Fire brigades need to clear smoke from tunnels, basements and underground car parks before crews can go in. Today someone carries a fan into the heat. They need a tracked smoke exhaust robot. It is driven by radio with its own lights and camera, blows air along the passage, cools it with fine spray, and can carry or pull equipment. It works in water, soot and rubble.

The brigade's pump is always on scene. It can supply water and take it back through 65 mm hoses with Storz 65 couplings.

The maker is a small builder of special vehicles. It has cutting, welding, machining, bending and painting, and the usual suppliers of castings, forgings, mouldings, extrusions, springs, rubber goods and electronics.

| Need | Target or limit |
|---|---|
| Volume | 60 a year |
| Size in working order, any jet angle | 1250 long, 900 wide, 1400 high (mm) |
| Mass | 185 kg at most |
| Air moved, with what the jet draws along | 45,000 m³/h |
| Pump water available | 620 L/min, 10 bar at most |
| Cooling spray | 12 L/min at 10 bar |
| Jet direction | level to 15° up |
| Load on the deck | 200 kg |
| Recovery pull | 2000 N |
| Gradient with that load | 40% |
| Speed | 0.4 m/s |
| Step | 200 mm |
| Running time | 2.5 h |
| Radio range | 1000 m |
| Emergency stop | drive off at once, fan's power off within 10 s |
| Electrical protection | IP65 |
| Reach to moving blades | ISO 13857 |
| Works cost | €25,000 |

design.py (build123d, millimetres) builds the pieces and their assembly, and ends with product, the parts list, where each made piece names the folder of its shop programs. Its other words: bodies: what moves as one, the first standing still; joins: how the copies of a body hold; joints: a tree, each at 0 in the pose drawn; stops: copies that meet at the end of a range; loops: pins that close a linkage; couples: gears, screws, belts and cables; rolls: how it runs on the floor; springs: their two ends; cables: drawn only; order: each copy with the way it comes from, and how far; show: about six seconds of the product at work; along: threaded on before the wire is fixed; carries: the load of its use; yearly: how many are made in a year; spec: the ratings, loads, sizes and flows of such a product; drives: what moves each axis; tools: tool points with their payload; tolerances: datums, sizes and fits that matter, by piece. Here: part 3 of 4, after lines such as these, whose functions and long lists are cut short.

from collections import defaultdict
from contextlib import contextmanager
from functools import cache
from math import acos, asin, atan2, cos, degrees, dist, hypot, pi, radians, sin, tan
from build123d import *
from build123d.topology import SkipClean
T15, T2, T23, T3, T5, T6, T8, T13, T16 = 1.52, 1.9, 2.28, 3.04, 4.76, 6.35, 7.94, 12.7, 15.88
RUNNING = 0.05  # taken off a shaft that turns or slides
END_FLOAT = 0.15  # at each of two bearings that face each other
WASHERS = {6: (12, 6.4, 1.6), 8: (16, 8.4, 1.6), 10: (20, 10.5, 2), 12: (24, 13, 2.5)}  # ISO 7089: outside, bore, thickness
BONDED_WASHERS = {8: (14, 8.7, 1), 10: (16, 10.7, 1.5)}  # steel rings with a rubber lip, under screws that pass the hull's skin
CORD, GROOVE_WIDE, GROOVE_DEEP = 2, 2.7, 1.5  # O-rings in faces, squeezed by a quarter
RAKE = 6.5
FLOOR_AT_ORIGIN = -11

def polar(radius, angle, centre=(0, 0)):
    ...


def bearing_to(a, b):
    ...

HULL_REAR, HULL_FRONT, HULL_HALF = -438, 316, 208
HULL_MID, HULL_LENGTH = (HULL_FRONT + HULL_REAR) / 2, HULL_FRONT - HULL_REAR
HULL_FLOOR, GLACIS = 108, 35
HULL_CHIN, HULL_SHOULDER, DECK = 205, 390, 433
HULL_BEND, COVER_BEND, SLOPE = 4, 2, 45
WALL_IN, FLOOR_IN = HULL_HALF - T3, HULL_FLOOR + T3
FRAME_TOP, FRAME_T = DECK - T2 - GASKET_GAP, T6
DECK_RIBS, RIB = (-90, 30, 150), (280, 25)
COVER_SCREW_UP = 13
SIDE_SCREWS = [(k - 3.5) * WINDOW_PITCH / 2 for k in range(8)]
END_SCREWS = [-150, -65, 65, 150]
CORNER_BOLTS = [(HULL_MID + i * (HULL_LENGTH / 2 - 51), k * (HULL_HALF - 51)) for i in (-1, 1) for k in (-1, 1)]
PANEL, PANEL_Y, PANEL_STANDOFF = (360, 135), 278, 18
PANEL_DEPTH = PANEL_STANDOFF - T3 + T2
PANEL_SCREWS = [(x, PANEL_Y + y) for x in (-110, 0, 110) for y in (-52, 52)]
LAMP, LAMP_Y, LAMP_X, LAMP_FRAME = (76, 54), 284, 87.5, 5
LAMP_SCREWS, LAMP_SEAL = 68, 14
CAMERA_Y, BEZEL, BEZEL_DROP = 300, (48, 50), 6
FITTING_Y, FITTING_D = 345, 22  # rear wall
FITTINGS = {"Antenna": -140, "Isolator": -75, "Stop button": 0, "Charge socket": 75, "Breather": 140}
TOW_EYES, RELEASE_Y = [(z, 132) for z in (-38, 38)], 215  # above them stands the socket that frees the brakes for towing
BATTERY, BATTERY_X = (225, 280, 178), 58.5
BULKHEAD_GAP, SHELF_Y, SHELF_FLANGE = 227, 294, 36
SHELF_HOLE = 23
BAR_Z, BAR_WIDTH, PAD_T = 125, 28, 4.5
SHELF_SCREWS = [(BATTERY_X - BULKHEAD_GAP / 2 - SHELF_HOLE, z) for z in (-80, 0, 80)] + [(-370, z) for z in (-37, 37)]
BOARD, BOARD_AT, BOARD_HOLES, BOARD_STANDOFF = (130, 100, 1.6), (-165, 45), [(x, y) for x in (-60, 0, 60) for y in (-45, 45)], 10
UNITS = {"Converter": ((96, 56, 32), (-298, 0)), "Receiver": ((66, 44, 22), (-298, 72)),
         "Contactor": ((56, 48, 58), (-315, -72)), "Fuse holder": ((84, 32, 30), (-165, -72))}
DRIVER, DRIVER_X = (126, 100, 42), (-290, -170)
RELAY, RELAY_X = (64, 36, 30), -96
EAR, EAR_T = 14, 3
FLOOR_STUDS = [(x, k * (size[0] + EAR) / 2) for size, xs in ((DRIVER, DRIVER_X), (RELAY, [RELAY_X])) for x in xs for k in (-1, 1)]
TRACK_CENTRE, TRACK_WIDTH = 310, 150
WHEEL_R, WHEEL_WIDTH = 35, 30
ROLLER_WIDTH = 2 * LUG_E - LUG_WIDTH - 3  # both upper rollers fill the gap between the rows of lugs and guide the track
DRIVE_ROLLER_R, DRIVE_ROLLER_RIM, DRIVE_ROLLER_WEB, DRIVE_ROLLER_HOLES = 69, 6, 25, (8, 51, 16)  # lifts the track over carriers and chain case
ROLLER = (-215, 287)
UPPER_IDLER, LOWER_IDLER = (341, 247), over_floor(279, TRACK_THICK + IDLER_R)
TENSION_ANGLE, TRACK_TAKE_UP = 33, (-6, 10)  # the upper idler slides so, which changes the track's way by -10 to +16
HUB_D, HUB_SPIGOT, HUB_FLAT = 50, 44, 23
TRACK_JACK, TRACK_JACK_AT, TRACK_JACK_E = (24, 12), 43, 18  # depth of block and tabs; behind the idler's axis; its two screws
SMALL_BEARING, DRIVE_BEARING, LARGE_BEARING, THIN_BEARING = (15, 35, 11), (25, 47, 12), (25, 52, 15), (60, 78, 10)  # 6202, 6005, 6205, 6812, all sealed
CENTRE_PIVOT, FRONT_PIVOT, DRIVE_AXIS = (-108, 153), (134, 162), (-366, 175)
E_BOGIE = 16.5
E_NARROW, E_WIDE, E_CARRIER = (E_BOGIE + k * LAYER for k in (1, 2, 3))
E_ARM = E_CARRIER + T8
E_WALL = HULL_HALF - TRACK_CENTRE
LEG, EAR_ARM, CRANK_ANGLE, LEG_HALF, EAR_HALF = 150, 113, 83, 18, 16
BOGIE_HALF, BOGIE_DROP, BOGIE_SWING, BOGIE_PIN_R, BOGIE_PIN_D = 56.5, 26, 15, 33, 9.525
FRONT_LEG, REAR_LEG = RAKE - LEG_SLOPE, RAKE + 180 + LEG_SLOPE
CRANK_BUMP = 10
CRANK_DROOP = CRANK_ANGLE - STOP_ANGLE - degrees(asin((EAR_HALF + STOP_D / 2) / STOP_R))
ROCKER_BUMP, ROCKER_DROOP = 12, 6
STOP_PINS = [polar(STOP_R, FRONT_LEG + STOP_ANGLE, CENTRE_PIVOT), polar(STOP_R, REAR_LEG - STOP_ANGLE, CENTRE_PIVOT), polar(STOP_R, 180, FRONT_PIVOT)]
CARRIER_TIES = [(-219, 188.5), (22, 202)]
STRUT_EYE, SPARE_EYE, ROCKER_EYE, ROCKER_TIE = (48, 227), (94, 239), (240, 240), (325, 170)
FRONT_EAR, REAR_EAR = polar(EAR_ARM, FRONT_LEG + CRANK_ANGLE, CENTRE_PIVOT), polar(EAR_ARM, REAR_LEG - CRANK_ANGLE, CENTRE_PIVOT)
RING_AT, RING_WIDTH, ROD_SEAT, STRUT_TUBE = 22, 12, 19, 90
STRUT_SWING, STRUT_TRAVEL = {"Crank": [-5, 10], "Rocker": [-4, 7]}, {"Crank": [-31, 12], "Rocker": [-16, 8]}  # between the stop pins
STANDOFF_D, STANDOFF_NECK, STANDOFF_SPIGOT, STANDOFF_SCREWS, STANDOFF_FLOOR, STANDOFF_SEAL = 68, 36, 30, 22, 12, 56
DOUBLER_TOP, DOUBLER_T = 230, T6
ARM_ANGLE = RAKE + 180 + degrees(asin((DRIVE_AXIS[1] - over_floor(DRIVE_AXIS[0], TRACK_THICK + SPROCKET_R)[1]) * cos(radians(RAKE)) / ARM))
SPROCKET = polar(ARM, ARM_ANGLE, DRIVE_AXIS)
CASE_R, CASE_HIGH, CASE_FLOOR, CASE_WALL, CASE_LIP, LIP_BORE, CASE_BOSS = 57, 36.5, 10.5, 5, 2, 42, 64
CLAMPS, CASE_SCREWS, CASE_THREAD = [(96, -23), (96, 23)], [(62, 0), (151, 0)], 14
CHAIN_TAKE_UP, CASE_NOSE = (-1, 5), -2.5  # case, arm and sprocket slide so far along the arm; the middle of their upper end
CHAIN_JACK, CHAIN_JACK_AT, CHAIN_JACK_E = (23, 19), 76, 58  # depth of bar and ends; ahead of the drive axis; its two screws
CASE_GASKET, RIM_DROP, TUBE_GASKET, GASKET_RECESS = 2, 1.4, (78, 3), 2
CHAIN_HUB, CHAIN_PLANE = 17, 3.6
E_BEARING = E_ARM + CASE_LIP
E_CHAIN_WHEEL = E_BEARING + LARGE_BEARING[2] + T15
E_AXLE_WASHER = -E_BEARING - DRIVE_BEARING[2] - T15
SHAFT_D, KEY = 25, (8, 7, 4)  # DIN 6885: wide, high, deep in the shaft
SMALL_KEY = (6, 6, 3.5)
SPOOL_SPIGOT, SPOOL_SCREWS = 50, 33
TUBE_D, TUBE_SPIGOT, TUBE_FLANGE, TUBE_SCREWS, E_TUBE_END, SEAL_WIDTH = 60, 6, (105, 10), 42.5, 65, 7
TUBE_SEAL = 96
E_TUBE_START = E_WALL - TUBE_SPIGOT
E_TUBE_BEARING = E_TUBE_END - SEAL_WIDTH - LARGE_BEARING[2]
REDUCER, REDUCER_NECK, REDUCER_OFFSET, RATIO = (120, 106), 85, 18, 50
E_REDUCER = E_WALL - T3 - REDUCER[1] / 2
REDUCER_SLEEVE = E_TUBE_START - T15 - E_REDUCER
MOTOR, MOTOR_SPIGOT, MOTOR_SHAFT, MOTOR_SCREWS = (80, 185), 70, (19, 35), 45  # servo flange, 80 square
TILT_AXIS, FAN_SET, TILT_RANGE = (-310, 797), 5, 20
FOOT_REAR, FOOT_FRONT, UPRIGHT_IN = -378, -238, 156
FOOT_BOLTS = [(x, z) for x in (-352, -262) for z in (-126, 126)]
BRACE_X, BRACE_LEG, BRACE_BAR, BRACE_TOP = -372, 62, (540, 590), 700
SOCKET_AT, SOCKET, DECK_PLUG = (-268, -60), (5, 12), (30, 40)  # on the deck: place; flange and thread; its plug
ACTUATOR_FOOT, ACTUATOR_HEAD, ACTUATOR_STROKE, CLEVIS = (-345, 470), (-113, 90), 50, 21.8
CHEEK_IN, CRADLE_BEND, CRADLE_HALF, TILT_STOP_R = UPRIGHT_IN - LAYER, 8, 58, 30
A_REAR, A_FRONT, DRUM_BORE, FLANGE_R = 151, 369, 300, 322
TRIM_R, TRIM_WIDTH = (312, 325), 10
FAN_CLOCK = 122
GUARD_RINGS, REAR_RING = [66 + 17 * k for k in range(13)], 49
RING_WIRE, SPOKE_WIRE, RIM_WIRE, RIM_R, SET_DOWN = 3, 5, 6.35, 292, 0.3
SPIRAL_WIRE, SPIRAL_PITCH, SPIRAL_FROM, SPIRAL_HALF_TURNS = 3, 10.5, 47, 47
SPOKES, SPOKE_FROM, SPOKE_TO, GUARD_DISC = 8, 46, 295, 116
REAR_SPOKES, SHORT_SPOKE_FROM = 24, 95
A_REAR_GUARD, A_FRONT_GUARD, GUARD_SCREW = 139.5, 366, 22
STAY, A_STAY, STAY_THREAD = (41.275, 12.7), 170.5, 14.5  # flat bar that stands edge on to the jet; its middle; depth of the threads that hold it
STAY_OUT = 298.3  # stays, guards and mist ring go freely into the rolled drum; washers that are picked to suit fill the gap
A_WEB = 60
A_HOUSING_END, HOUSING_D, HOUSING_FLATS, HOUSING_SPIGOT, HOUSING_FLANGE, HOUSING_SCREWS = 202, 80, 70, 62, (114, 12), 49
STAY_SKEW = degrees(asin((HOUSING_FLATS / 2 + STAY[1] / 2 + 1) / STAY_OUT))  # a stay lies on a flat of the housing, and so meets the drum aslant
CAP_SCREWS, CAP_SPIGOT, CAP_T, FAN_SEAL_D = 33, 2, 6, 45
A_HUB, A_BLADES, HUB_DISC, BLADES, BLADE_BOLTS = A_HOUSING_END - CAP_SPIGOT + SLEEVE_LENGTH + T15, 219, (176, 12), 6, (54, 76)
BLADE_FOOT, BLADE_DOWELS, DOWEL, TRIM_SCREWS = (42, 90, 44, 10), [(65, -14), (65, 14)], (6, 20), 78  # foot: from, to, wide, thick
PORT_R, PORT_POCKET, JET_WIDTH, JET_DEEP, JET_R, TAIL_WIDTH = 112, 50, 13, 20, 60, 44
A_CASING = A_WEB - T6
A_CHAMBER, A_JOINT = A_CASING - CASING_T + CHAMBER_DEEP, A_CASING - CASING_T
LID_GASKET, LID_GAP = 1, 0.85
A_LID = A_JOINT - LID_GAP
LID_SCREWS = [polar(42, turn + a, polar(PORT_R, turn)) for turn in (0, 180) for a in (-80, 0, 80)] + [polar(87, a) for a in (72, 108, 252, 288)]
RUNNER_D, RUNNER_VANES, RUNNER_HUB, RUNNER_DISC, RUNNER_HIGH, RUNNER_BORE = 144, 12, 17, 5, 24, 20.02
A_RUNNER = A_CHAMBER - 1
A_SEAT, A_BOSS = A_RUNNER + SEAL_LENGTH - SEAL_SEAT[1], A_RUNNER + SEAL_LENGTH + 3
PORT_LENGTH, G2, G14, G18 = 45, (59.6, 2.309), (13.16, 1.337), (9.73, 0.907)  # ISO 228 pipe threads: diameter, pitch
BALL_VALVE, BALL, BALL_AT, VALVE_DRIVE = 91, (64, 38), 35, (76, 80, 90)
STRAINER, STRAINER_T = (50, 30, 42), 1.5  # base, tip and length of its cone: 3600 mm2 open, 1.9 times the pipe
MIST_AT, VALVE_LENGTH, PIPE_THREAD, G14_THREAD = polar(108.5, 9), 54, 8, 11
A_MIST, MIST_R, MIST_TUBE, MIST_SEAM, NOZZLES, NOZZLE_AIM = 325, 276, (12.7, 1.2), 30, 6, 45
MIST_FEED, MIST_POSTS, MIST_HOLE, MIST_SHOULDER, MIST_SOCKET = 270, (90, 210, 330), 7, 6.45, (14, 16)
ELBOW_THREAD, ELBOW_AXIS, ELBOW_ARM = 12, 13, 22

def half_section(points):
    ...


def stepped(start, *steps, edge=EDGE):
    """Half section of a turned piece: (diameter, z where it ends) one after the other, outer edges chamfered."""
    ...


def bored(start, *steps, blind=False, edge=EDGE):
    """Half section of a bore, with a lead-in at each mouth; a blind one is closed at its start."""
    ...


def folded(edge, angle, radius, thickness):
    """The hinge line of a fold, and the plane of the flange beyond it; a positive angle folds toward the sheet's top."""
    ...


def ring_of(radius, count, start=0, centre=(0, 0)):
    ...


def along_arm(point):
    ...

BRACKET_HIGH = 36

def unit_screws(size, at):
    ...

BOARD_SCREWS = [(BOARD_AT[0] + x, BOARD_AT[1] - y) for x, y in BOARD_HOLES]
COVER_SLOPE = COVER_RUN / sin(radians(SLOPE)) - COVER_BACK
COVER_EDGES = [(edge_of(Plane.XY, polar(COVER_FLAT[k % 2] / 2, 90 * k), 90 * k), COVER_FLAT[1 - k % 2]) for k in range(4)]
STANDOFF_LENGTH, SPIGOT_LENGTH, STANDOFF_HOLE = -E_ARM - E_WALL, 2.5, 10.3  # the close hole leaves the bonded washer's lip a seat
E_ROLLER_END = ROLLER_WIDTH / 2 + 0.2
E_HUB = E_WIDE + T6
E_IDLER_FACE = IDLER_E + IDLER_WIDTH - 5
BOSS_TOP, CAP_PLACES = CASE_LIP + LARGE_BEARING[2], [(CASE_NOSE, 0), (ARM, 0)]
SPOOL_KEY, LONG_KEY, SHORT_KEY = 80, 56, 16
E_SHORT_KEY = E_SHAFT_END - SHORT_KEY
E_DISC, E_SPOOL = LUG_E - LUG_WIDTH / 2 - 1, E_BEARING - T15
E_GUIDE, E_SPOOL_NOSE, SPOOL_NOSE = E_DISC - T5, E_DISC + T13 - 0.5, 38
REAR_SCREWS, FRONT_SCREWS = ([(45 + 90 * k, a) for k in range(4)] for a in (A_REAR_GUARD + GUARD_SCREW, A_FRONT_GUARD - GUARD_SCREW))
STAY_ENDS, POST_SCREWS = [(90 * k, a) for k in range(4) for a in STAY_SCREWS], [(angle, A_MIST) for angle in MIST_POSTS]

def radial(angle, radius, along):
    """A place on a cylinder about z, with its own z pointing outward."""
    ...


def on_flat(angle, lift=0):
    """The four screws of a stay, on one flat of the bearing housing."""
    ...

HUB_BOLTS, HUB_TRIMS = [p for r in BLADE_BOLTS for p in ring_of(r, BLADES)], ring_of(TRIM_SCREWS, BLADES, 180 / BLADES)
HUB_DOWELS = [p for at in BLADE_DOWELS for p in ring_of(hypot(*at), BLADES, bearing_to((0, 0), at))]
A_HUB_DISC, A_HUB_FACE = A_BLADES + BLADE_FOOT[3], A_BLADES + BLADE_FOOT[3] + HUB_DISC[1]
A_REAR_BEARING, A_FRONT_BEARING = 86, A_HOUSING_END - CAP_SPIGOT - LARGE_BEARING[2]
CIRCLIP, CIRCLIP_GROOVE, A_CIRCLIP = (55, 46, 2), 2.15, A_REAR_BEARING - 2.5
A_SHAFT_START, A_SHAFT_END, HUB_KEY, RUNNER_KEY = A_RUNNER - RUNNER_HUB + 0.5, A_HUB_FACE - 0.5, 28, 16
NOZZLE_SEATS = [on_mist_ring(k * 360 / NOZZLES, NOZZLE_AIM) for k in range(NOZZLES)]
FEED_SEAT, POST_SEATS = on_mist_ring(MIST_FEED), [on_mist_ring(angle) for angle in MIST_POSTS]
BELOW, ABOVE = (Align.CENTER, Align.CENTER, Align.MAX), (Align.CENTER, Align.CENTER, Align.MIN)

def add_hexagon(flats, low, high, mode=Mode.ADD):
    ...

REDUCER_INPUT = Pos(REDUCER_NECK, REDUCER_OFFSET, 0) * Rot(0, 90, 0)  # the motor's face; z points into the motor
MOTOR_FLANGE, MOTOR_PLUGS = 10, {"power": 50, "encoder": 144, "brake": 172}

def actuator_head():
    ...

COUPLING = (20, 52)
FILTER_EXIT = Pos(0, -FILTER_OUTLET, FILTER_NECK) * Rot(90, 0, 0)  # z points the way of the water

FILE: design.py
@cache
def make_elbow():
    """Its hose leaves along +x."""
    with BuildPart() as elbow:
        revolve(stepped(-ELBOW_THREAD, (G18[0], 0), (14, ELBOW_AXIS + 7)), Axis.Z)
        with Locations(radial(0, 0, ELBOW_AXIS)):
            Cylinder(6, ELBOW_ARM, align=ABOVE)
            Cylinder(3, ELBOW_ARM, align=ABOVE, mode=Mode.SUBTRACT)
        revolve(stepped(-ELBOW_THREAD, (6.5, ELBOW_AXIS + 4), edge=0), Axis.Z, mode=Mode.SUBTRACT)
    return elbow.part


@cache
def make_mist_nozzle():  # without its swirl insert
    with BuildPart() as nozzle:
        revolve(stepped(-PIPE_THREAD, (G18[0], 0), (11, 14), edge=0.8), Axis.Z)
        add_hexagon(13, 0, 7)
        revolve(bored(-PIPE_THREAD, (6, 12), (1.5, 14), edge=0), Axis.Z, mode=Mode.SUBTRACT)
    return nozzle.part


BALL_STEM = Pos(0, 0, BALL_AT) * Rot(-90, 0, 0)  # z points from the ball to its drive


@cache
def make_valve_case():
    """Screwed onto the inlet pipe, whose end lies on z = 0; a male G2 at its other end."""
    thread = COUPLING[0]
    with BuildPart() as case:
        revolve(stepped(-thread, (70, 4), (78, 2 * BALL_AT - 4), (G2[0], BALL_VALVE), edge=1.5), Axis.Z)
        with Locations(BALL_STEM):
            Cylinder(18, 50, align=ABOVE)
            with Locations((0, 0, 50)):
                Box(VALVE_DRIVE[0], VALVE_DRIVE[2], VALVE_DRIVE[1], align=ABOVE)
            Sphere(BALL[0] / 2 + RUNNING, mode=Mode.SUBTRACT)
            Cylinder(7 + RUNNING, 60, align=ABOVE, mode=Mode.SUBTRACT)
        revolve(bored(-thread, (G2[0], 0), (BALL[1], BALL_VALVE), edge=0), Axis.Z, mode=Mode.SUBTRACT)
    return case.part


@cache
def make_valve_ball():
    with BuildPart() as ball:
        with Locations(BALL_STEM):
            Sphere(BALL[0] / 2)
            Cylinder(7, 59, align=ABOVE)
        Hole(BALL[1] / 2, 2 * BALL_VALVE)
    return ball.part


@cache
def make_strainer():  # its frame, without the mesh over the windows and the tip
    """It points into the flow and is wiped from the coupling's mouth; what passes it also passes the runner's vanes."""
    base, tip, length = STRAINER[0] / 2, STRAINER[1] / 2, STRAINER_T + STRAINER[2]
    with BuildPart() as cone:
        revolve(half_section([(19, 0), (28.5, 0), (28.5, STRAINER_T), (base, STRAINER_T), (tip, length), (tip - 1, length), (base - 1, STRAINER_T), (19, STRAINER_T)]), Axis.Z)
        with Locations((0, 0, length / 2 + 1)), GridLocations(base + 3, base + 3, 2, 2):
            Box(base, base, STRAINER[2] - 4, mode=Mode.SUBTRACT)
    return cone.part


# Assembly: each copy is entered with its place, its body and its step of the order

ON_FLOOR = Location(Plane((0, 0, -FLOOR_AT_ORIGIN * cos(radians(RAKE))), x_dir=(0, -cos(radians(RAKE)), -sin(radians(RAKE))), z_dir=(-1, 0, 0)))
FAN = Pos(*TILT_AXIS) * Rot(0, 0, FAN_SET) * Rot(0, 90, 0)
TURBINE = FAN * Rot(0, 0, FAN_CLOCK)
HOUSING = TURBINE * Rot(0, 0, STAY_SKEW)
OVER = Rot(180, 0, 0)
FORWARD, UP, RIGHT = Vector(1, 0, 0), Vector(0, 1, 0), Vector(0, 0, 1)
SIDES = {1: "right", -1: "left"}
PLACES, BODIES, BENCHES = defaultdict(list), defaultdict(list, hull=[]), [[]]
JOINS, JOINTS, STOPS, LOOPS, COUPLES, SPRINGS, DRIVES, WHEELS = ([] for _ in range(8))
FASTENERS, ROAD_WHEELS = {}, {}
LOCKED, WETTED, NUTTED = ", thread lock", " stainless A4, thread lock", ""  # screws in tapped holes, in the water, and with lock nuts
# The thread lock also seals each screw that is tapped through the hull's skin; tow eyes and pipe threads get sealant


def point(place):
    return [round(v, 3) for v in (ON_FLOOR * (place if isinstance(place, Location) else Pos(*place))).position]


def way(vector):
    return [round(v, 5) for v in (ON_FLOOR * Pos(vector)).position - ON_FLOOR.position]

def axis_of(place):
    return Plane(place).z_dir


def enter(piece, place, body="hull"):
    PLACES[piece].append(ON_FLOOR * place)
    BODIES[body].append(f"{piece}-{len(PLACES[piece])}")
    return BODIES[body][-1]


def step(names, *moves, **how):
    """One step of the order; the moves lead from the piece's place outward."""
    if len(moves) == 1:
        how.update({"from": way(moves[0].normalized()), "travel": round(moves[0].length, 1)})
    elif moves:
        how["path"] = [way(move) for move in moves]
    BENCHES[-1].append({"put": list(names), **how})


def put(piece, places, *moves, body="hull", out=None, **how):
    """Enters copies and their step; with out, each comes so far along its own z."""
    places = [places] if isinstance(places, Location) else places
    names, lots = [enter(piece, place, body) for place in places], defaultdict(list)
    if out is None:
        step(names, *moves, **how)
        return names
    for name, place in zip(names, places):
        lots[tuple(round(v, 5) + 0 for v in axis_of(place))].append(name)
    for direction, lot in lots.items():
        step(lot, Vector(direction) * out, *moves)
    return names


@contextmanager
def bench(name, *moves):
    """What is entered inside is put together aside, and then fitted as one."""
    BENCHES.append([])
    yield
    steps = BENCHES.pop()
    BENCHES[-1].append({"group": name, "steps": steps})
    step(["@" + name], *moves)


def screws(standard, d, length, places, *moves, body="hull", kind=LOCKED):
    piece = {"ISO4762": "Cap screw", "ISO7380": "Button screw", "ISO4017": "Hexagon bolt", "ISO7045": "Pan screw",
             "ISO10642": "Countersunk screw"}[standard] + f" M{d}x{length}{kind}"
    FASTENERS[piece] = f"{standard} M{d}x{length}"
    return put(piece, places, *moves, body=body, out=length + 15)


def nuts(d, places, *moves, body="hull"):
    FASTENERS[f"Lock nut M{d}"] = f"ISO7040 M{d}"
    return put(f"Lock nut M{d}", places, *moves, body=body, out=22)


def fit_washed_bolts(d, length, seats, body="hull"):
    put(f"Washer M{d}", seats, body=body, out=20)
    screws("ISO4017", d, length, [seat * Pos(0, 0, WASHERS[d][2]) for seat in seats], body=body)


def fit_sealed_screws(d, length, seats):
    put(f"Bonded washer M{d}", seats, out=45)
    screws("ISO4762", d, length, [seat * Pos(0, 0, BONDED_WASHERS[d][2]) for seat in seats])


def bearing(number, place, inner_body, outer_body, *moves):
    rings = [enter(f"Bearing {number} inner ring", place, inner_body), enter(f"Bearing {number} outer ring", place, outer_body)]
    step(rings, *(moves or [axis_of(place) * 60]))
    return rings


def join(kind, piece, others):
    JOINS.extend([other, piece, kind] for other in others)


def hinge(body, parent, place, axis=RIGHT, **more):
    JOINTS.append({"name": body, "type": "hinge", "on": parent, "moves": body, "at": point(place), "axis": way(axis), **more})


def around(place, points):
    return [place * Pos(*p) for p in points]


def level(y, x=0, z=0):
    return Pos(x, y, z) * Rot(-90, 0, 0)


def ahead(x, y, z=0):
    return Pos(x, y, z) * Rot(0, 90, 0)


def astern(x, y, z=0):
    return Pos(x, y, z) * Rot(0, -90, 0)


def flat(side, at, e, turn=0):
    return Pos(*at, side * (TRACK_CENTRE + e)) * Rot(0, 0, turn)


def outward(side, at, e=0, turn=0):
    return flat(side, at, e, turn) * Rot(0 if side > 0 else 180, 0, 0)


def inward(side, at, e=0, turn=0):
    return outward(side, at, e, turn) * OVER


def both(side, at, e=0):
    return [outward(side, at, e), inward(side, at, -e)]


COVER, SHELF_TOP = level(DECK - T2, HULL_MID), SHELF_Y + T3
SHELF_PLACES = [level(SHELF_TOP, x, z) for x, z in SHELF_SCREWS]


def skirt_screws(k):
    """On the cover's front, left, rear and right skirt."""
    skirt = COVER * folded(COVER_EDGES[k][0], -SLOPE, COVER_BEND, T2)[1].location
    return around(skirt, [(x, COVER_SLOPE - COVER_SCREW_UP, T2) for x in (SIDE_SCREWS if k % 2 else END_SCREWS)])


def lamp_screws(z):
    return [ahead(HULL_FRONT + EAR_T, LAMP_Y + k * LAMP_SCREWS / 2, z) for k in (-1, 1)]


def bar_screw(end, z):
    return level(SHELF_TOP, BATTERY_X + end * (BULKHEAD_GAP / 2 + SHELF_HOLE), z)


def clinch(sheet, heads, held, *moves):
    """A nut behind the sheet for each screw; held is the thickness under the screw's head."""
    join("press", sheet, put("Clinch nut", [head * Pos(0, 0, -held - T3) * OVER for head in heads], *moves, out=25))


def fit_o_ring(bore, face):
    put(f"O-ring {bore}x{CORD}", face * Pos(0, 0, GROOVE_DEEP - CORD / 2), out=-30)


def fit_tub():
    belly, = put("Belly", Location(Plane((0, HULL_FLOOR, 0), x_dir=RIGHT, z_dir=UP)))
    clinch(belly, skirt_screws(0) + skirt_screws(2), T2, RIGHT * 450)
    clinch(belly, lamp_screws(-LAMP_X) + lamp_screws(LAMP_X), EAR_T, RIGHT * 450)
    join("press", belly, put("Clinch stud", [level(HULL_FLOOR, x, z) for x, z in FLOOR_STUDS], UP * -30))
    join("press", belly, put("Panel standoff", [ahead(HULL_FRONT - T3, y, z) for z, y in PANEL_SCREWS], FORWARD * -85, UP * 300))
    join("weld", belly, put("Battery tray", level(FLOOR_IN, BATTERY_X), UP * 400))
    with bench("shelf bracket", FORWARD * 100, UP * 300):
        bracket, = put("Shelf bracket", ahead(HULL_REAR + T3, SHELF_Y - BRACKET_HIGH))
        clinch(bracket, SHELF_PLACES[3:], T3)
    bulkheads, walls = [], []
    for end, facing, shelf in ((1, ahead, []), (-1, astern, SHELF_PLACES[:3])):
        with bench(f"bulkhead {len(bulkheads) + 1}", UP * 400):
            bulkheads += put("Bulkhead", facing(BATTERY_X + end * BULKHEAD_GAP / 2, FLOOR_IN))
            clinch(bulkheads[-1], [bar_screw(end, z) for z in (-BAR_Z, BAR_Z)] + shelf, T3, FORWARD * end * 40)
    join("weld", belly, [bracket, *bulkheads])
    for side, name in SIDES.items():
        with bench(f"{name} wall", RIGHT * side * 100):
            wall, = put(f"Side plate {name}", Pos(0, 0, side * HULL_HALF))
            clinch(wall, skirt_screws(2 + side), T2, RIGHT * side * -40)
            doublers = [put(piece, Pos(0, 0, side * (WALL_IN - DOUBLER_T / 2)), RIGHT * side * -60)[0] for piece in ("Front doubler", "Centre doubler")]
        join("weld", wall, [belly, *bulkheads])
        for doubler, bulkhead in zip(doublers, bulkheads):
            join("weld", doubler, [wall, belly, bulkhead])
        walls.append(wall)
    with bench("deck frame", UP * 100):
        frame, = put("Deck frame", level(FRAME_TOP - FRAME_T))
        join("weld", frame, put("Weld nut", [level(FRAME_TOP - FRAME_T, x, z) * OVER for x, z in FOOT_BOLTS], out=30))
    join("weld", frame, [belly, *walls])


def fit_standoffs(side):
    """An inner carrier is slid on as a gauge while their screws are tightened."""
    out = RIGHT * side
    for at, axle, doubler, length in ((CENTRE_PIVOT, "Pivot axle", DOUBLER_T, 25), (FRONT_PIVOT, "Pivot axle", DOUBLER_T, 25), (ROLLER, "Roller axle", 0, 16)):
        with bench(f"{SIDES[side]} axle at {at[0]}", out * 60):
            put("Standoff", outward(side, at, E_WALL))
            fit_o_ring(STANDOFF_SEAL, outward(side, at, E_WALL))
            put(axle, outward(side, at), out * 100)
            fit_sealed_screws(10, 35, [inward(side, at, E_WALL - SPIGOT_LENGTH)])  # shuts the way along the axle into the hull
        screws("ISO4762", 8, length, around(inward(side, at, E_WALL - T3 - doubler), ring_of(STANDOFF_SCREWS, 4, 45)), out * -90 - FORWARD * 20, UP * 400)


def fit_end(place, body, *moves, washer="End washer", kind=LOCKED):
    put(washer, place, *moves, body=body, out=30)
    screws("ISO7380", 8, 20, place * Pos(0, 0, T3), *moves, body=body, kind=kind)


def fit_drive(side):
    out, name = RIGHT * side, SIDES[side]
    shaft, rotor = f"{name} drive", f"{name} motor rotor"
    centre = flat(side, DRIVE_AXIS, E_REDUCER)
    face = centre * REDUCER_INPUT * Rot(0, 0, 0 if side > 0 else 180)
    turn = ARM_ANGLE + 180
    with bench(f"{name} gearmotor", out * -47, UP * 150, FORWARD * 95, out * -56, UP * 300):
        reducer = [enter("Reducer case", centre), enter("Reducer output", flat(side, DRIVE_AXIS, E_REDUCER, turn), shaft), enter("Reducer input", face, rotor)]
        step(reducer)
        motor = [enter("Motor case", face), enter("Motor rotor", face, rotor)]
        step(motor, FORWARD * 80)
        screws("ISO4762", 6, 20, around(face * Pos(0, 0, MOTOR_FLANGE), ring_of(MOTOR_SCREWS, 4, 45)))
    along = outward(side, DRIVE_AXIS, 0, turn)
    with bench(f"{name} drive tube", out * 200):
        tube, = put("Drive tube", outward(side, DRIVE_AXIS))
        fit_o_ring(TUBE_SEAL, outward(side, DRIVE_AXIS, E_WALL))
        spindle, = put("Drive shaft", along, out * 350, body=shaft)
        for number, place, reach in ((6205, outward(side, DRIVE_AXIS, E_TUBE_BEARING), 80), (6005, inward(side, DRIVE_AXIS, E_TUBE_START + DRIVE_BEARING[2]), 160)):
            inner, outer = bearing(number, place, shaft, "hull", axis_of(place) * reach)
            JOINS.extend([[inner, spindle, "press"], [outer, tube, "press"]])
        put("Bearing spacer", inward(side, DRIVE_AXIS, E_TUBE_START), body=shaft, out=150)
        put("Seal sleeve", along * Pos(0, 0, E_TUBE_END - SEAL_WIDTH), body=shaft, out=60)
        join("press", tube, put("Shaft seal", outward(side, DRIVE_AXIS, E_TUBE_END - SEAL_WIDTH), out=60))
        put("Key 8x7x56", along * Pos(SHAFT_D / 2 - KEY[2], 0, E_REDUCER), Plane(along).x_dir * 80, body=shaft)
    fit_sealed_screws(8, 30, around(outward(side, DRIVE_AXIS, E_WALL + TUBE_FLANGE[1]), ring_of(TUBE_SCREWS, 4, 45)))
    fit_end(inward(side, DRIVE_AXIS, E_REDUCER - REDUCER_SLEEVE), shaft, FORWARD * 60, UP * 400)
    hinge(shaft, "hull", centre)
    hinge(rotor, "hull", face, FORWARD)
    COUPLES.append({"follows": rotor, "drive": shaft, "ratio": RATIO, "between": [reducer[2], reducer[1]], "unit": True})
    DRIVES.append({"joint": shaft, "by": motor, "rated": 127, "peak": 250, "speed": 360, "brake": True})


def fit_wheel(side, at, body, parent, piece="Road wheel", number=6202, seats=WHEEL_WIDTH / 2 - SMALL_BEARING[2]):
    wheel, = put(piece, outward(side, at), body=body)
    for place in both(side, at, seats):
        JOINS.append([bearing(number, place, parent, body)[1], wheel, "press"])
    hinge(body, parent, flat(side, at, 0))
    return wheel


def fit_jack_screw(tip, face, length, body="hull"):
    """A screw whose tip bears at that place, and its lock nut on the jack's back, so far behind."""
    put("Nut M8", tip * Pos(0, 0, face), body=body, out=15)
    screws("ISO4017", 8, length, tip * Pos(0, 0, length), body=body, kind=NUTTED)


def fit_bushes(side, at, e, plates, body):
    for plate, bush in zip(plates, put("Pivot bush", both(side, at, e + T6), body=body, out=30)):
        JOINS.append([bush, plate, "press"])


def fit_bolts(side, points, e, length, body):
    screws("ISO7380", 8, length, [outward(side, p, e) for p in points], body=body, kind=NUTTED)


def sprung(side, bump):
    """Both bogies of a side lifted by their cranks, as on an obstacle."""
    return {f"{SIDES[side]} front crank": bump, f"{SIDES[side]} rear crank": -bump}


def fit_bogie(side, end, pivot, crank):
    """Returns the name of its body and its outer plate."""
    out, body = RIGHT * side, f"{SIDES[side]} {end} bogie"
    lie = Rot(0, 0, RAKE) if end == "rear" else Rot(0, 0, RAKE + 180) * OVER
    axles = [polar(k * BOGIE_HALF, RAKE, polar(BOGIE_DROP, RAKE - 90, pivot)) for k in (-1, 1)]
    plates = put("Bogie plate", flat(side, pivot, E_BOGIE + T6 / 2) * lie, body=body)
    fit_bolts(side, axles, E_BOGIE + T6, 60, body)
    for k, axle in enumerate(axles):
        name = f"{body} wheel {k + 1}"
        with bench(name, out * -80):
            ROAD_WHEELS[name] = fit_wheel(side, axle, name, body)
            put("Wheel spacer", both(side, axle), body=body, out=40)
    plates += put("Bogie plate", flat(side, pivot, -E_BOGIE - T6 / 2) * lie, out * -50, body=body)
    nuts(8, [inward(side, p, -E_BOGIE - T6) for p in axles], body=body)
    fit_bushes(side, pivot, E_BOGIE, plates, body)
    if end == "front":
        put("Front bogie sleeve", outward(side, pivot), body=crank, out=80)
    else:
        put("Rear bogie sleeve", both(side, pivot), body=crank, out=50)
    hinge(body, crank, flat(side, pivot, 0), range=[-BOGIE_SWING, BOGIE_SWING], after=sprung(side, CRANK_BUMP))
    return body, plates[0]


def fit_strut(side, kind, start, end, parent, other):
    tube, rod, length = f"{SIDES[side]} {kind.lower()} strut", f"{SIDES[side]} {kind.lower()} strut rod", dist(start, end)
    place = flat(side, start, 0, bearing_to(start, end)) * Rot(0, 90, 0)
    damper = [enter(f"{kind} damper tube", place, tube), enter(f"{kind} damper rod", place, rod)]
    step(damper)
    spring, = put(f"{kind} spring", place * Pos(0, 0, RING_AT + RING_WIDTH), body=rod, out=-200)
    join("press", spring, damper[1:])  # only a light push fit: the preload keeps the spring seated
    put("Preload ring", place * Pos(0, 0, RING_AT), body=tube, out=-60)  # set on its thread with a pin spanner; listed as fixed
    hinge(tube, parent, place, range=STRUT_SWING[kind])
    JOINTS.append({"name": rod, "type": "slide", "on": tube, "moves": rod, "at": point(place), "axis": way(axis_of(place)), "range": STRUT_TRAVEL[kind]})
    LOOPS.append({"between": [rod, other], "at": point(flat(side, end, 0)), "axis": way(RIGHT)})
    SPRINGS.append({"copy": spring, "from": [tube, point(place * Pos(0, 0, RING_AT + RING_WIDTH))], "to": [rod, point(place * Pos(0, 0, length - ROD_SEAT))]})


def stops(joint, low, high, between):
    STOPS.extend({"joint": joint, "at": at, "between": between} for at in (low, high))


def fit_cranks(side, buffers):
    out, front, rear = RIGHT * side, f"{SIDES[side]} front crank", f"{SIDES[side]} rear crank"
    for end, body, e, leg, ear, bolt, buffer in (("front", front, E_NARROW, FRONT_LEG, FRONT_EAR, 75, buffers[0]), ("rear", rear, E_WIDE, REAR_LEG, REAR_EAR, 90, buffers[1])):
        lie, pivot = Rot(0, 0, leg) * Rot(0 if end == "front" else 180, 0, 0), polar(LEG, leg, CENTRE_PIVOT)
        swing = [-CRANK_DROOP, CRANK_BUMP] if end == "front" else [-CRANK_BUMP, CRANK_DROOP]
        hinge(body, "hull", flat(side, CENTRE_PIVOT, 0), range=swing)
        if end == "rear":
            put("Middle eye spacer", both(side, ear), body=body, out=60)
        plates = put("Crank plate", flat(side, CENTRE_PIVOT, e + T6 / 2) * lie, *([out * 60] if end == "rear" else []), body=body)
        fit_bolts(side, [pivot, ear], e + T6, bolt, body)
        with bench(f"{SIDES[side]} {end} bogie", out * -120):
            bogie, bogie_plate = fit_bogie(side, end, pivot, body)
        pin, = put(f"{end.title()} bogie pin", inward(side, polar(LEG - BOGIE_PIN_R, leg, CENTRE_PIVOT)), body=body, out=120)
        stops(bogie, -BOGIE_SWING, BOGIE_SWING, [bogie_plate, pin])
        if end == "front":
            with bench(f"{SIDES[side]} crank strut", out * -120):
                fit_strut(side, "Crank", REAR_EAR, FRONT_EAR, rear, front)
                put("Short eye spacer", both(side, ear), body=body, out=40)
        plates += put("Crank plate", flat(side, CENTRE_PIVOT, -e - T6 / 2) * lie, out * -60, body=body)
        nuts(8, [inward(side, p, -e - T6) for p in (pivot, ear)], body=body)
        join("press", pin, plates)
        fit_bushes(side, CENTRE_PIVOT, e, plates, body)
        stops(body, *swing, [plates[0], buffer])


def fit_rocker(side, idlers, buffer):
    out, body = RIGHT * side, f"{SIDES[side]} rocker"
    hinge(body, "hull", flat(side, FRONT_PIVOT, 0), range=[-ROCKER_DROOP, ROCKER_BUMP])
    plates = put("Rocker plate", flat(side, FRONT_PIVOT, E_WIDE + T6 / 2), body=body)
    fit_bolts(side, [ROCKER_EYE, ROCKER_TIE], E_WIDE + T6, 90, body)
    put("Rocker tie", inward(side, ROCKER_TIE), body=body, out=120)
    slide = flat(side, UPPER_IDLER, 0, TENSION_ANGLE)
    put("Track jack", slide * Pos(-TRACK_JACK_AT, 0, 0) * Rot(90, 0, 0), out * -120, body=body)
    for name, at in idlers.items():
        with bench(name, out * -120):  # the track holds the upper hub against the jack's screws; listed with the rocker
            hub, = put("Idler hub", outward(side, at, 0, TENSION_ANGLE), body=body)
            put("Idler axle", outward(side, at), body=name, out=150)
            for place in both(side, at, E_HUB - SMALL_BEARING[2] + END_FLOAT):
                JOINS.append([bearing(6202, place, name, body)[1], hub, "press"])
        hinge(name, body, flat(side, at, 0))
    with bench(f"{body} strut", out * -120):
        fit_strut(side, "Rocker", STRUT_EYE, ROCKER_EYE, "hull", body)
        put("Middle eye spacer", both(side, ROCKER_EYE), body=body, out=50)
        put("Long eye spacer", both(side, STRUT_EYE), out=50)
    plates += put("Rocker plate", flat(side, FRONT_PIVOT, -E_WIDE - T6 / 2), out * -60, body=body)
    nuts(8, [inward(side, p, -E_WIDE - T6) for p in (ROCKER_EYE, ROCKER_TIE)], body=body)
    for e in (-TRACK_JACK_E, TRACK_JACK_E):
        fit_jack_screw(slide * Pos(-HUB_FLAT, 0, e) * Rot(0, -90, 0), TRACK_JACK_AT + TRACK_JACK[0] - HUB_FLAT, 65, body)
    fit_bushes(side, FRONT_PIVOT, E_WIDE, plates, body)
    stops(body, -ROCKER_DROOP, ROCKER_BUMP, [plates[0], buffer])


def fit_idler_discs(side, at, body):
    """They slide in beside the lugs once the track is on."""
    discs = put("Idler disc", outward(side, at), body=body, out=50)
    fit_end(outward(side, at, E_IDLER_FACE), body, washer="Axle washer")
    discs += put("Idler disc", inward(side, at), FORWARD * 250, body=body, out=37)
    fit_end(inward(side, at, -E_IDLER_FACE), body, FORWARD * 250, washer="Axle washer")
    return discs


def fit_chain_wheel(place, body):
    wheel, = put("Chain wheel", place * Pos(0, 0, E_CHAIN_WHEEL), body=body, out=50)
    put("Key 8x7x16", [place * Rot(0, 0, turn) * Pos(SHAFT_D / 2 - KEY[2], 0, E_SHORT_KEY + SHORT_KEY / 2) for turn in (0, 180)], body=body, out=50)
    put("Chain washer", place * Pos(0, 0, E_CHAIN_WHEEL + CHAIN_HUB), body=body, out=30)
    screws("ISO10642", 8, 20, place * Pos(0, 0, E_CHAIN_WHEEL + CHAIN_HUB + T5), body=body)
    return wheel


def fit_chain_jack_screw(side, e):
    nose = CASE_R - CASE_NOSE
    fit_jack_screw(flat(side, DRIVE_AXIS, e, ARM_ANGLE) * Pos(-nose, 0, 0) * Rot(0, -90, 0), CHAIN_JACK_AT + CHAIN_JACK[1] - nose, 60)


def fit_chain_cover(back):
    top = back * Pos(0, 0, CASE_HIGH + T5)
    put("Case gasket", back * Pos(0, 0, CASE_HIGH - RIM_DROP), out=40)
    cover, = put("Chain cover", back * Pos(0, 0, CASE_HIGH), out=40)
    screws("ISO10642", 6, 16, around(top, CASE_SCREWS))
    screws("ISO10642", 8, 65, around(top, CLAMPS))
    join("press", cover, put("End cap", around(back * Pos(0, 0, CASE_HIGH), CAP_PLACES), out=30))


def fit_running_gear(side):
    out, name = RIGHT * side, SIDES[side]
    sprocket, roller, drive_roller = f"{name} sprocket", f"{name} top roller", f"{name} drive roller"
    arm, axle = outward(side, DRIVE_AXIS, 0, ARM_ANGLE), outward(side, SPROCKET, 0, ARM_ANGLE)
    clamps = [along_arm(p) for p in CLAMPS]
    idlers = {f"{name} lower idler": LOWER_IDLER, f"{name} upper idler": UPPER_IDLER}
    with bench(f"{name} inner carrier", out * 200):
        put("Inner carrier", flat(side, (0, 0), -E_CARRIER - T8 / 2))
        put("Carrier tie", [outward(side, p) for p in CARRIER_TIES + clamps], out=50)
        put("Chain jack", flat(side, DRIVE_AXIS, 0, ARM_ANGLE) * Pos(-CHAIN_JACK_AT, 0, 0) * Rot(90, 0, 0), out * 60)
        screws("ISO7380", 8, 25, inward(side, CARRIER_TIES[1], -E_ARM))
        inner_arm, = put("Inner arm", inward(side, DRIVE_AXIS, -E_ARM, ARM_ANGLE), out=50)
        fit_washed_bolts(8, 45, [inward(side, p, -E_ARM - T16) for p in clamps])
        fit_chain_jack_screw(side, -CHAIN_JACK_E)
        put("Roller stay", flat(side, (0, 0), -E_ARM - T6 / 2), out * -50)
        fit_washed_bolts(8, 35, [inward(side, CARRIER_TIES[0], -E_ARM - T6)])  # tightened with a spanner once the stay sits on its standoffs
        JOINS.append([bearing(6005, inward(side, SPROCKET, -E_BEARING), sprocket, "hull")[1], inner_arm, "press"])
    with bench(roller, out * 60):
        top_wheel = fit_wheel(side, ROLLER, roller, "hull", "Top roller", seats=ROLLER_WIDTH / 2 - SMALL_BEARING[2])
    fit_end(outward(side, ROLLER, E_ROLLER_END), "hull", washer="Axle washer")
    put("Roller spacer", inward(side, DRIVE_AXIS), out * 140)
    with bench(drive_roller, out * 140):
        drive_wheel = fit_wheel(side, DRIVE_AXIS, drive_roller, "hull", "Drive roller", 6812, DRIVE_ROLLER_WEB / 2 - THIN_BEARING[2])
    put("Roller spacer", outward(side, DRIVE_AXIS), out * 90)
    put("Stop pin", [outward(side, p) for p in STOP_PINS], out=50)
    buffers = put("Stop sleeve", [outward(side, p) for p in STOP_PINS], out=120)
    with bench(sprocket, out * 120):
        put("Sprocket axle", axle, body=sprocket)
        put("Key 8x7x80", axle * Pos(SHAFT_D / 2 - KEY[2], 0, 0), Plane(axle).x_dir * 40, body=sprocket)
        spool, = put("Sprocket spool", axle, body=sprocket, out=160)
        faces = [axle, axle * OVER]
        put("Guide disc", [f * Pos(0, 0, E_GUIDE) for f in faces], body=sprocket, out=80)
        discs = put("Sprocket disc", [f * Pos(0, 0, E_DISC) for f in faces], body=sprocket, out=80)
        screws("ISO7380", 6, 30, [p for f in faces for p in around(f * Pos(0, 0, E_DISC + T13), ring_of(SPOOL_SCREWS, 6))], body=sprocket)
        put("Bearing spacer", [f * Pos(0, 0, E_SPOOL) for f in faces], body=sprocket, out=50)
        join("press", spool, put("V-ring", axle * Pos(0, 0, E_SPOOL_NOSE), body=sprocket, out=60))
    put("Bearing spacer", inward(side, SPROCKET, E_AXLE_WASHER + T15), body=sprocket, out=30)
    fit_end(inward(side, SPROCKET, E_AXLE_WASHER), sprocket)
    hinge(sprocket, "hull", axle)
    with bench(f"{name} cranks", out * 150):
        fit_cranks(side, buffers)
    with bench(f"{name} rocker", out * 180):
        fit_rocker(side, idlers, buffers[2])
    put("Outer carrier", flat(side, (0, 0), E_CARRIER + T8 / 2), out * 80)
    screws("ISO7380", 8, 25, [outward(side, p, E_ARM) for p in CARRIER_TIES])
    screws("ISO4762", 8, 110, outward(side, STRUT_EYE, E_ARM), kind=NUTTED)
    nuts(8, inward(side, STRUT_EYE, -E_ARM), UP * 300)
    for cap, at, thick in (("Centre cap", CENTRE_PIVOT, T3), ("Rocker cap", FRONT_PIVOT, T6)):
        put(cap, outward(side, at, E_ARM), out=30)
        screws("ISO7380", 10, 25, outward(side, at, E_ARM + thick))
    put("Tube gasket", arm * Pos(0, 0, E_ARM), out=40)
    with bench(f"{name} chain case", out * 80):  # two jack screws slide it and the arm to tension the chain, and it is then clamped on bare faces; listed with the hull
        case, = put("Chain case", arm * Pos(0, 0, E_ARM))
        JOINS.append([bearing(6205, outward(side, SPROCKET, E_BEARING), sprocket, "hull")[1], case, "press"])
    put("Bearing spacer", outward(side, SPROCKET, E_CHAIN_WHEEL - T15), body=sprocket, out=50)
    wheels = [fit_chain_wheel(axle, sprocket), fit_chain_wheel(arm * Rot(0, 0, 180), f"{name} drive")]
    chain, = put("Chain", arm * Pos(0, 0, E_CHAIN_WHEEL + CHAIN_PLANE), in_place="wound")  # endless: it slides on together with its two wheels
    fit_chain_jack_screw(side, CHAIN_JACK_E)
    fit_chain_cover(arm * Pos(0, 0, E_ARM))
    track, = put("Track", flat(side, (0, 0), 0), in_place="wound")  # endless: it is levered on from the side while the upper hub is run back and the idler discs are off
    idler_discs = {body: fit_idler_discs(side, at, body) for body, at in idlers.items()}
    WHEELS.extend([[sprocket, discs[0]], [f"{name} lower idler", idler_discs[f"{name} lower idler"][0]]])  # the ends of the track's lower run
    COUPLES.append({"follows": sprocket, "drive": f"{name} drive", "between": wheels, "belt": chain})
    followers = {roller: [top_wheel], drive_roller: [drive_wheel], **idler_discs, **{body: [wheel] for body, wheel in ROAD_WHEELS.items() if body.startswith(name)}}
    for k, (body, rims) in enumerate(followers.items()):
        COUPLES.append({"follows": body, "drive": sprocket, "between": [rims[k % len(rims)], discs[k % 2]], "belt": track})


def unit_heads(size, at):
    return [level(SHELF_TOP + EAR_T, x, z) for x, z in unit_screws(size, at)]


def fit_fitting(piece, place, *moves, wall=T3):
    put(piece, place, out=60)
    put("Panel nut", place * Pos(0, 0, -wall) * OVER, *moves, out=35)


BOARD_PLACE = level(SHELF_Y + BOARD_STANDOFF, *BOARD_AT)


def fit_electrics():
    put("Tow eye", [astern(HULL_REAR, y, z) for z, y in TOW_EYES], out=50)
    nuts(12, [ahead(HULL_REAR + T3, y, z) for z, y in TOW_EYES], FORWARD * 80, UP * 400)
    put("Servo driver", [level(FLOOR_IN, x) * Rot(0, 0, 90) for x in DRIVER_X], UP * 400)
    put("Brake relay", level(FLOOR_IN, RELAY_X) * Rot(0, 0, 90), UP * 80, FORWARD * -60, UP * 320)
    nuts(5, [level(FLOOR_IN + EAR_T, x, z) for x, z in FLOOR_STUDS], UP * 50, FORWARD * -30, UP * 350)
    fit_fitting("Release socket", astern(HULL_REAR, RELEASE_Y), FORWARD * 80, UP * 400)
    for z in (-LAMP_X, LAMP_X):
        with bench(f"lamp at {z}", FORWARD * 50):
            put("Lamp", ahead(HULL_FRONT, LAMP_Y, z))
            fit_o_ring(LAMP_SEAL, ahead(HULL_FRONT, LAMP_Y, z))
        screws("ISO7380", 5, 10, lamp_screws(z))
    fit_fitting("Camera", ahead(HULL_FRONT, CAMERA_Y), FORWARD * -45, UP * 300)
    face = HULL_FRONT + PANEL_DEPTH
    with bench("lamp panel", FORWARD * 60):
        panel, = put("Lamp panel", ahead(face - T2, PANEL_Y))
        join("weld", panel, put("Camera bezel", ahead(face, CAMERA_Y), out=30))
        join("weld", panel, put("Lamp bezel", [ahead(face, LAMP_Y, z) for z in (-LAMP_X, LAMP_X)], out=30))
    screws("ISO7380", 5, 10, [ahead(face, y, z) for z, y in PANEL_SCREWS])
    for piece, z in FITTINGS.items():
        fit_fitting(piece, astern(HULL_REAR, FITTING_Y, z), FORWARD * 80 - RIGHT * z, UP * 300)
    with bench("equipment plate", UP * 14, FORWARD * 90, UP * 250):
        plate, = put("Equipment plate", level(SHELF_Y))
        join("press", plate, put("Board standoff", [level(SHELF_Y, x, z) for x, z in BOARD_SCREWS], UP * -30))
        heads = [head for size, at in UNITS.values() for head in unit_heads(size, at)]
        clinch(plate, heads, EAR_T)
        put("Control board", BOARD_PLACE, out=40)
        screws("ISO7045", 3, 6, [level(SHELF_Y + BOARD_STANDOFF + BOARD[2], x, z) for x, z in BOARD_SCREWS])
        for piece, (_, at) in UNITS.items():
            put(piece, level(SHELF_TOP, *at), UP * 100)
        screws("ISO7380", 5, 10, heads, UP * 100)
    screws("ISO7380", 5, 10, SHELF_PLACES, UP * 200)
    put("Battery", level(FLOOR_IN + T2, BATTERY_X), out=400)
    for z in (-BAR_Z, BAR_Z):
        with bench(f"battery bar at {z}", UP * 200):
            bar, = put("Battery bar", level(SHELF_Y, BATTERY_X, z))
            join("glue", bar, put("Battery pad", level(SHELF_Y, BATTERY_X, z) * OVER, out=20))
        screws("ISO7380", 5, 10, [bar_screw(end, z) for end in (-1, 1)])


def fit_cover():
    """For service the pedestal lifts off with its fan, after one plug and four bolts, and then the cover."""
    put("Deck gasket", level(FRAME_TOP), out=50)
    put("Washer M12", [level(FRAME_TOP, x, z) for x, z in FOOT_BOLTS], out=30)
    put("Gasket spacer", [level(FRAME_TOP, x, z) for x, z in CORNER_BOLTS], out=30)
    with bench("cover", UP * 120):
        cover, = put("Cover", COVER)
        join("weld", cover, put("Cover rib", [ahead(x, DECK - T2) for x in DECK_RIBS], UP * -60))
        fit_fitting("Deck socket", level(DECK, *SOCKET_AT), wall=T2)
    for k in range(4):
        screws("ISO7380", 5, 10, skirt_screws(k))
    fit_washed_bolts(8, 16, [level(DECK, x, z) for x, z in CORNER_BOLTS])


def fit_guard(place, front):
    rim, = put("Guard rim", place * Pos(0, 0, -(SPOKE_WIRE + RIM_WIRE) / 2 + SET_DOWN), body="fan")
    spokes = put("Guard spoke", [place * Rot(0, 0, k * 360 / SPOKES) for k in range(SPOKES)], body="fan", out=40)
    between = [place * Rot(0, 0, k * 360 / REAR_SPOKES) for k in range(REAR_SPOKES) if k * SPOKES % REAR_SPOKES]
    short = [] if front else put("Short guard spoke", between, body="fan", out=40)
    join("weld", rim, spokes + short)  # resistance welds at the crossings
    ring, spiral = ((SPOKE_WIRE + wire) / 2 - SET_DOWN for wire in (RING_WIRE, SPIRAL_WIRE))
    front_layers = [(f"Guard ring {2 * radius}", ring, spokes) for radius in GUARD_RINGS] + [("Guard disc", SPOKE_WIRE / 2, spokes)]
    rear_layers = [(f"Guard ring {2 * REAR_RING}", -ring, spokes), ("Guard spiral", spiral, spokes + short)]
    for piece, lift, crossed in front_layers if front else rear_layers:
        join("weld", put(piece, place * Pos(0, 0, lift), body="fan", out=40 if lift > 0 else -40)[0], crossed)
    seats = [place * radial(90 * k, RIM_R + RIM_WIRE / 2, -GUARD_SCREW) for k in range(4)]
    lugs = put("Guard lug", seats, body="fan", out=40)
    join("weld", rim, lugs)
    JOINS.extend([nut, lug, "weld"] for nut, lug in zip(put("Guard nut", [seat * OVER for seat in seats], body="fan", out=20), lugs))


INLET, OUTLET = (TURBINE * Pos(k * PORT_R, 0, A_LID - T13 - PORT_LENGTH) * OVER for k in (1, -1))
COUPLINGS = [INLET * Pos(0, 0, BALL_VALVE + STRAINER_T), OUTLET]
MIST_BEND = polar(TRIM_R[1] + 11, MIST_FEED)  # the mist hose turns forward over the rear rim
MIST_FILTER = TURBINE * Pos(*MIST_AT, A_CASING)
MIST_VALVE = MIST_FILTER * FILTER_EXIT
ELBOWS = [MIST_VALVE * Pos(0, 0, VALVE_LENGTH) * Rot(0, 0, 180), TURBINE * radial(MIST_FEED, DRUM_BORE + T23, A_MIST)]

def fit_turbine():
    jet = axis_of(FAN)

    def back(a, at=(0, 0)):
        return TURBINE * Pos(*at, a) * OVER
    with bench("cradle"):
        cradle, = put("Cradle", FAN * Pos(0, 0, A_CASING), body="fan")
        join("weld", cradle, put("Cradle lug", [Pos(*actuator_head(), k * (CLEVIS + T6) / 2) * Rot(0, 0, FAN_SET) for k in (-1, 1)], jet * 60, body="fan"))
    join("press", cradle, put("Pivot bush", [Pos(*TILT_AXIS) * turn * Pos(0, 0, CHEEK_IN + T6) for turn in (Location(), OVER)], body="fan", out=30))
    with bench("spindle", jet * 120):
        housing, = put("Bearing housing", HOUSING, body="fan")
        shaft, = put("Fan shaft", TURBINE, body="impeller", out=300)
        for place, reach in ((TURBINE * Pos(0, 0, A_FRONT_BEARING), 100), (back(A_REAR_BEARING + LARGE_BEARING[2]), 120)):
            inner, _ = bearing(6205, place, "impeller", "fan", axis_of(place) * reach)
            JOINS.append([inner, shaft, "press"])
        put("Circlip", back(A_CIRCLIP + CIRCLIP[2]), body="fan", out=110)
        put("Seal sleeve", TURBINE * Pos(0, 0, A_HOUSING_END - CAP_SPIGOT), body="impeller", out=80)
        cap, = put("Bearing cap", HOUSING * Pos(0, 0, A_HOUSING_END), body="fan", out=80)
        screws("ISO4762", 5, 16, around(HOUSING * Pos(0, 0, A_HOUSING_END + CAP_T), ring_of(CAP_SCREWS, 4, 45)), body="fan")
        join("press", cap, put("Fan seal", TURBINE * Pos(0, 0, A_HOUSING_END + CAP_T - SEAL_WIDTH), body="fan", out=80))
    with bench("turbine casing", jet * -150):
        casing, = put("Turbine casing", TURBINE, body="fan")
        seal = [enter("Water seal seat", TURBINE * Pos(0, 0, A_SEAT), "fan"), enter("Water seal sleeve", TURBINE * Pos(0, 0, A_RUNNER), "impeller")]
        step(seal, jet * -90)
    JOINS.extend([[seal[0], casing, "press"], [seal[1], shaft, "press"]])
    screws("ISO4762", 8, 30, around(TURBINE * Pos(0, 0, A_WEB + HOUSING_FLANGE[1]), ring_of(HOUSING_SCREWS, 4, 45)), body="fan")
    put("Turbine wheel", TURBINE * Pos(0, 0, A_RUNNER), body="impeller", out=-100)
    put("Key 6x6x16", TURBINE * Pos(10 - SMALL_KEY[2], 0, A_SHAFT_START + RUNNER_KEY / 2), body="impeller", out=-80)
    fit_end(back(A_RUNNER - RUNNER_HUB), "impeller", washer="Runner washer", kind=WETTED)
    put("Turbine gasket", TURBINE * Pos(0, 0, A_JOINT - LID_GASKET), body="fan", out=-80)
    with bench("turbine lid", jet * -80):
        lid, = put("Turbine lid", back(A_LID), body="fan")
        join("weld", lid, put("Port pipe", [back(A_LID - T13, (k * PORT_R, 0)) for k in (1, -1)], body="fan", out=40))
    screws("ISO4762", 8, 30, [back(A_LID - T13, p) for p in LID_SCREWS], body="fan")
    valve = [enter("Water valve case", INLET, "fan"), enter("Water valve ball", INLET, "water valve")]
    step(valve, jet * -50)
    hinge("water valve", "fan", INLET * BALL_STEM, axis_of(INLET * BALL_STEM), range=[0, 90])  # open at 0
    DRIVES.append({"joint": "water valve", "by": valve, "rated": 20, "peak": 20, "speed": 11})
    put("Strainer", INLET * Pos(0, 0, BALL_VALVE), body="fan", out=40)
    put("Hose coupling", COUPLINGS, body="fan", out=60)
    put("Mist filter", MIST_FILTER, body="fan", out=40)
    put("Mist valve", MIST_VALVE, body="fan", out=40)
    put("Elbow", ELBOWS[0], body="fan", out=40)


def fit_into_drum(points, seat, length, *moves):
    """Packing washers on what stands inside the drum, and the screws from outside."""
    put("Washer M6", [TURBINE * radial(angle, seat, a) for angle, a in points], *moves, body="fan")
    screws("ISO7380", 6, length, [TURBINE * radial(angle, DRUM_BORE + T23, a) for angle, a in points], body="fan")


def fit_impeller():
    face = TURBINE * Pos(0, 0, A_HUB_FACE)
    hub, = put("Impeller hub", TURBINE, body="impeller")
    put("Blade", [TURBINE * Pos(0, 0, A_BLADES) * Rot(0, 0, k * 360 / BLADES) for k in range(BLADES)], body="impeller", out=-60)
    screws("ISO4762", 8, 35, around(face, HUB_BOLTS), body="impeller", kind=NUTTED)
    nuts(8, [p * OVER for p in around(TURBINE * Pos(0, 0, A_BLADES), HUB_BOLTS)], body="impeller")
    join("press", hub, put("Dowel", around(face * Pos(0, 0, -1 - DOWEL[1]), HUB_DOWELS), body="impeller", out=40))
    put("Washer M6", around(face, HUB_TRIMS), body="impeller", out=20)
    screws("ISO4762", 6, 12, around(face * Pos(0, 0, WASHERS[6][2]), HUB_TRIMS), body="impeller")


def fit_drum():
    jet, guard, lug = axis_of(FAN), TURBINE * Rot(0, 0, 45), RIM_R + RIM_WIRE / 2 + T3
    with bench("rear guard", jet * 180):
        fit_guard(guard * Pos(0, 0, A_REAR_GUARD) * OVER, front=False)
    for k in range(4):
        turn = HOUSING * Rot(0, 0, 90 * k)
        put("Drum stay", turn, Plane(turn).x_dir * 5, jet * 150, body="fan")
        screws("ISO4762", 8, 25, [turn * seat for seat in on_flat(0, STAY[1])], body="fan")
    flanges = [TURBINE * Pos(0, 0, A_REAR + T23) * OVER, TURBINE * Pos(0, 0, A_FRONT - T23)]
    with bench("drum", jet * 200):
        shell, = put("Drum shell", TURBINE, body="fan")
        rims = put("Drum flange", flanges, body="fan", out=40)
        join("weld", shell, rims)
    fit_into_drum(STAY_ENDS, STAY_OUT, 16, jet * 230)
    fit_into_drum(REAR_SCREWS, lug, 16, jet * -50)
    put("Bearing spacer", TURBINE * Pos(0, 0, A_HUB - T15), body="impeller", out=200)
    with bench("impeller", jet * 200):
        fit_impeller()
    put(f"Key 8x7x{HUB_KEY}", TURBINE * Pos(SHAFT_D / 2 - KEY[2], 0, A_SHAFT_END - HUB_KEY / 2), body="impeller", out=180)
    fit_end(TURBINE * Pos(0, 0, A_HUB_FACE), "impeller")
    with bench("mist ring", jet * 80):
        ring, = put("Mist ring", TURBINE, body="fan")
        join("weld", ring, put("Mist socket", [TURBINE * seat for seat in (*NOZZLE_SEATS, FEED_SEAT)], body="fan", out=20))
        join("weld", ring, put("Mist post", [TURBINE * seat for seat in POST_SEATS], body="fan", out=20))
        put("Mist nozzle", [TURBINE * seat * Pos(0, 0, MIST_SOCKET[1]) for seat in NOZZLE_SEATS], body="fan", out=25)
    fit_into_drum(POST_SCREWS, STAY_OUT, 12, jet * 60)
    put("Elbow", ELBOWS[1], body="fan", out=40)
    with bench("front guard", jet * 80):
        fit_guard(guard * Pos(0, 0, A_FRONT_GUARD), front=True)
    fit_into_drum(FRONT_SCREWS, lug, 16, jet * 50)
    for rim, place in zip(rims, flanges):
        join("clamp", rim, put("Rim trim", place * Pos(0, 0, T23 / 2), body="fan", in_place="wound"))  # pushed on all along the flange


ACTUATOR = Pos(*ACTUATOR_FOOT) * Rot(0, 0, bearing_to(ACTUATOR_FOOT, actuator_head())) * Rot(0, 90, 0) * Rot(0, 0, 180)


def fit_clevis(at, body):
    put("Shoulder screw", Pos(*at, CLEVIS / 2 + T6), body=body, out=65)
    nuts(8, Pos(*at, CLEVIS / 2 + T6 - 35) * OVER, body=body)


def fit_fan():
    with bench("pedestal", UP * 100):
        foot, = put("Pedestal foot", level(DECK))
        join("weld", foot, put("Foot lug", [Pos(*ACTUATOR_FOOT, k * (CLEVIS + T6) / 2) for k in (-1, 1)], UP * 60))
        uprights = [put("Upright", Pos(0, 0, side * (UPRIGHT_IN + T8 / 2)), RIGHT * side * 60)[0] for side in SIDES]
        join("weld", foot, uprights)
        join("weld", put("Pedestal brace", ahead(BRACE_X, 0), FORWARD * -80)[0], [foot, *uprights])
    screws("ISO4017", 12, 30, [level(DECK + T6, x, z) for x, z in FOOT_BOLTS])
    put("Deck plug", level(DECK + SOCKET[0], *SOCKET_AT), out=40)
    actuator = [enter("Actuator case", ACTUATOR, "actuator"), enter("Actuator rod", ACTUATOR, "actuator rod")]
    step(actuator, UP * 400)
    fit_clevis(ACTUATOR_FOOT, "hull")
    hinge("fan", "hull", FAN, range=[0, TILT_RANGE])
    JOINTS[-1]["name"] = "tilt"
    hinge("impeller", "fan", FAN * Pos(0, 0, A_FRONT_BEARING), axis_of(FAN), holds_by="load")  # the water turns it
    with bench("fan", UP * 400):
        fit_turbine()
        fit_drum()
    for turn in (Location(), OVER):
        place = Pos(*TILT_AXIS) * turn * Pos(0, 0, UPRIGHT_IN)
        put("Tilt pin", place, axis_of(place) * -22, FORWARD * -300)
        put("Washer M10", place * Pos(0, 0, T8), out=30)
        screws("ISO7380", 10, 20, place * Pos(0, 0, T8 + 2))
        screws("ISO7380", 8, 16, Pos(*polar(TILT_STOP_R, 180 + FAN_SET, TILT_AXIS)) * turn * Pos(0, 0, UPRIGHT_IN + T8))
    fit_clevis(actuator_head(), "fan")
    hinge("actuator", "hull", ACTUATOR, range=[-1.5, 0.5])
    JOINTS.append({"name": "actuator rod", "type": "slide", "on": "actuator", "moves": "actuator rod", "at": point(ACTUATOR), "axis": way(axis_of(ACTUATOR)), "range": [0, ACTUATOR_STROKE]})
    LOOPS.append({"between": ["actuator rod", "fan"], "at": point(actuator_head()), "axis": way(RIGHT)})
    DRIVES.append({"joint": "tilt", "by": actuator, "rated": 278, "peak": 278, "speed": 3, "brake": True})  # its screw locks itself; it has no other brake


def copies(piece, shape):
    return [place * shape for place in PLACES[piece]]


fit_tub()
for hand in SIDES:
    fit_standoffs(hand)
for hand in SIDES:
    fit_drive(hand)
for hand in SIDES:
    fit_running_gear(hand)
fit_electrics()
fit_cover()
fit_fan()


# Pieces

S235, C45, AL, AL_SHEET, STAINLESS = "mild steel S235", "steel C45", "aluminium 6061-T6", "aluminium 5052-H32", "stainless steel 304"
RED, WHITE, BLACK, ZINC, SILVER, BRIGHT = "#e8323f paint", "white paint", "#1c1d20 paint", "zinc steel", "aluminium", "stainless steel"
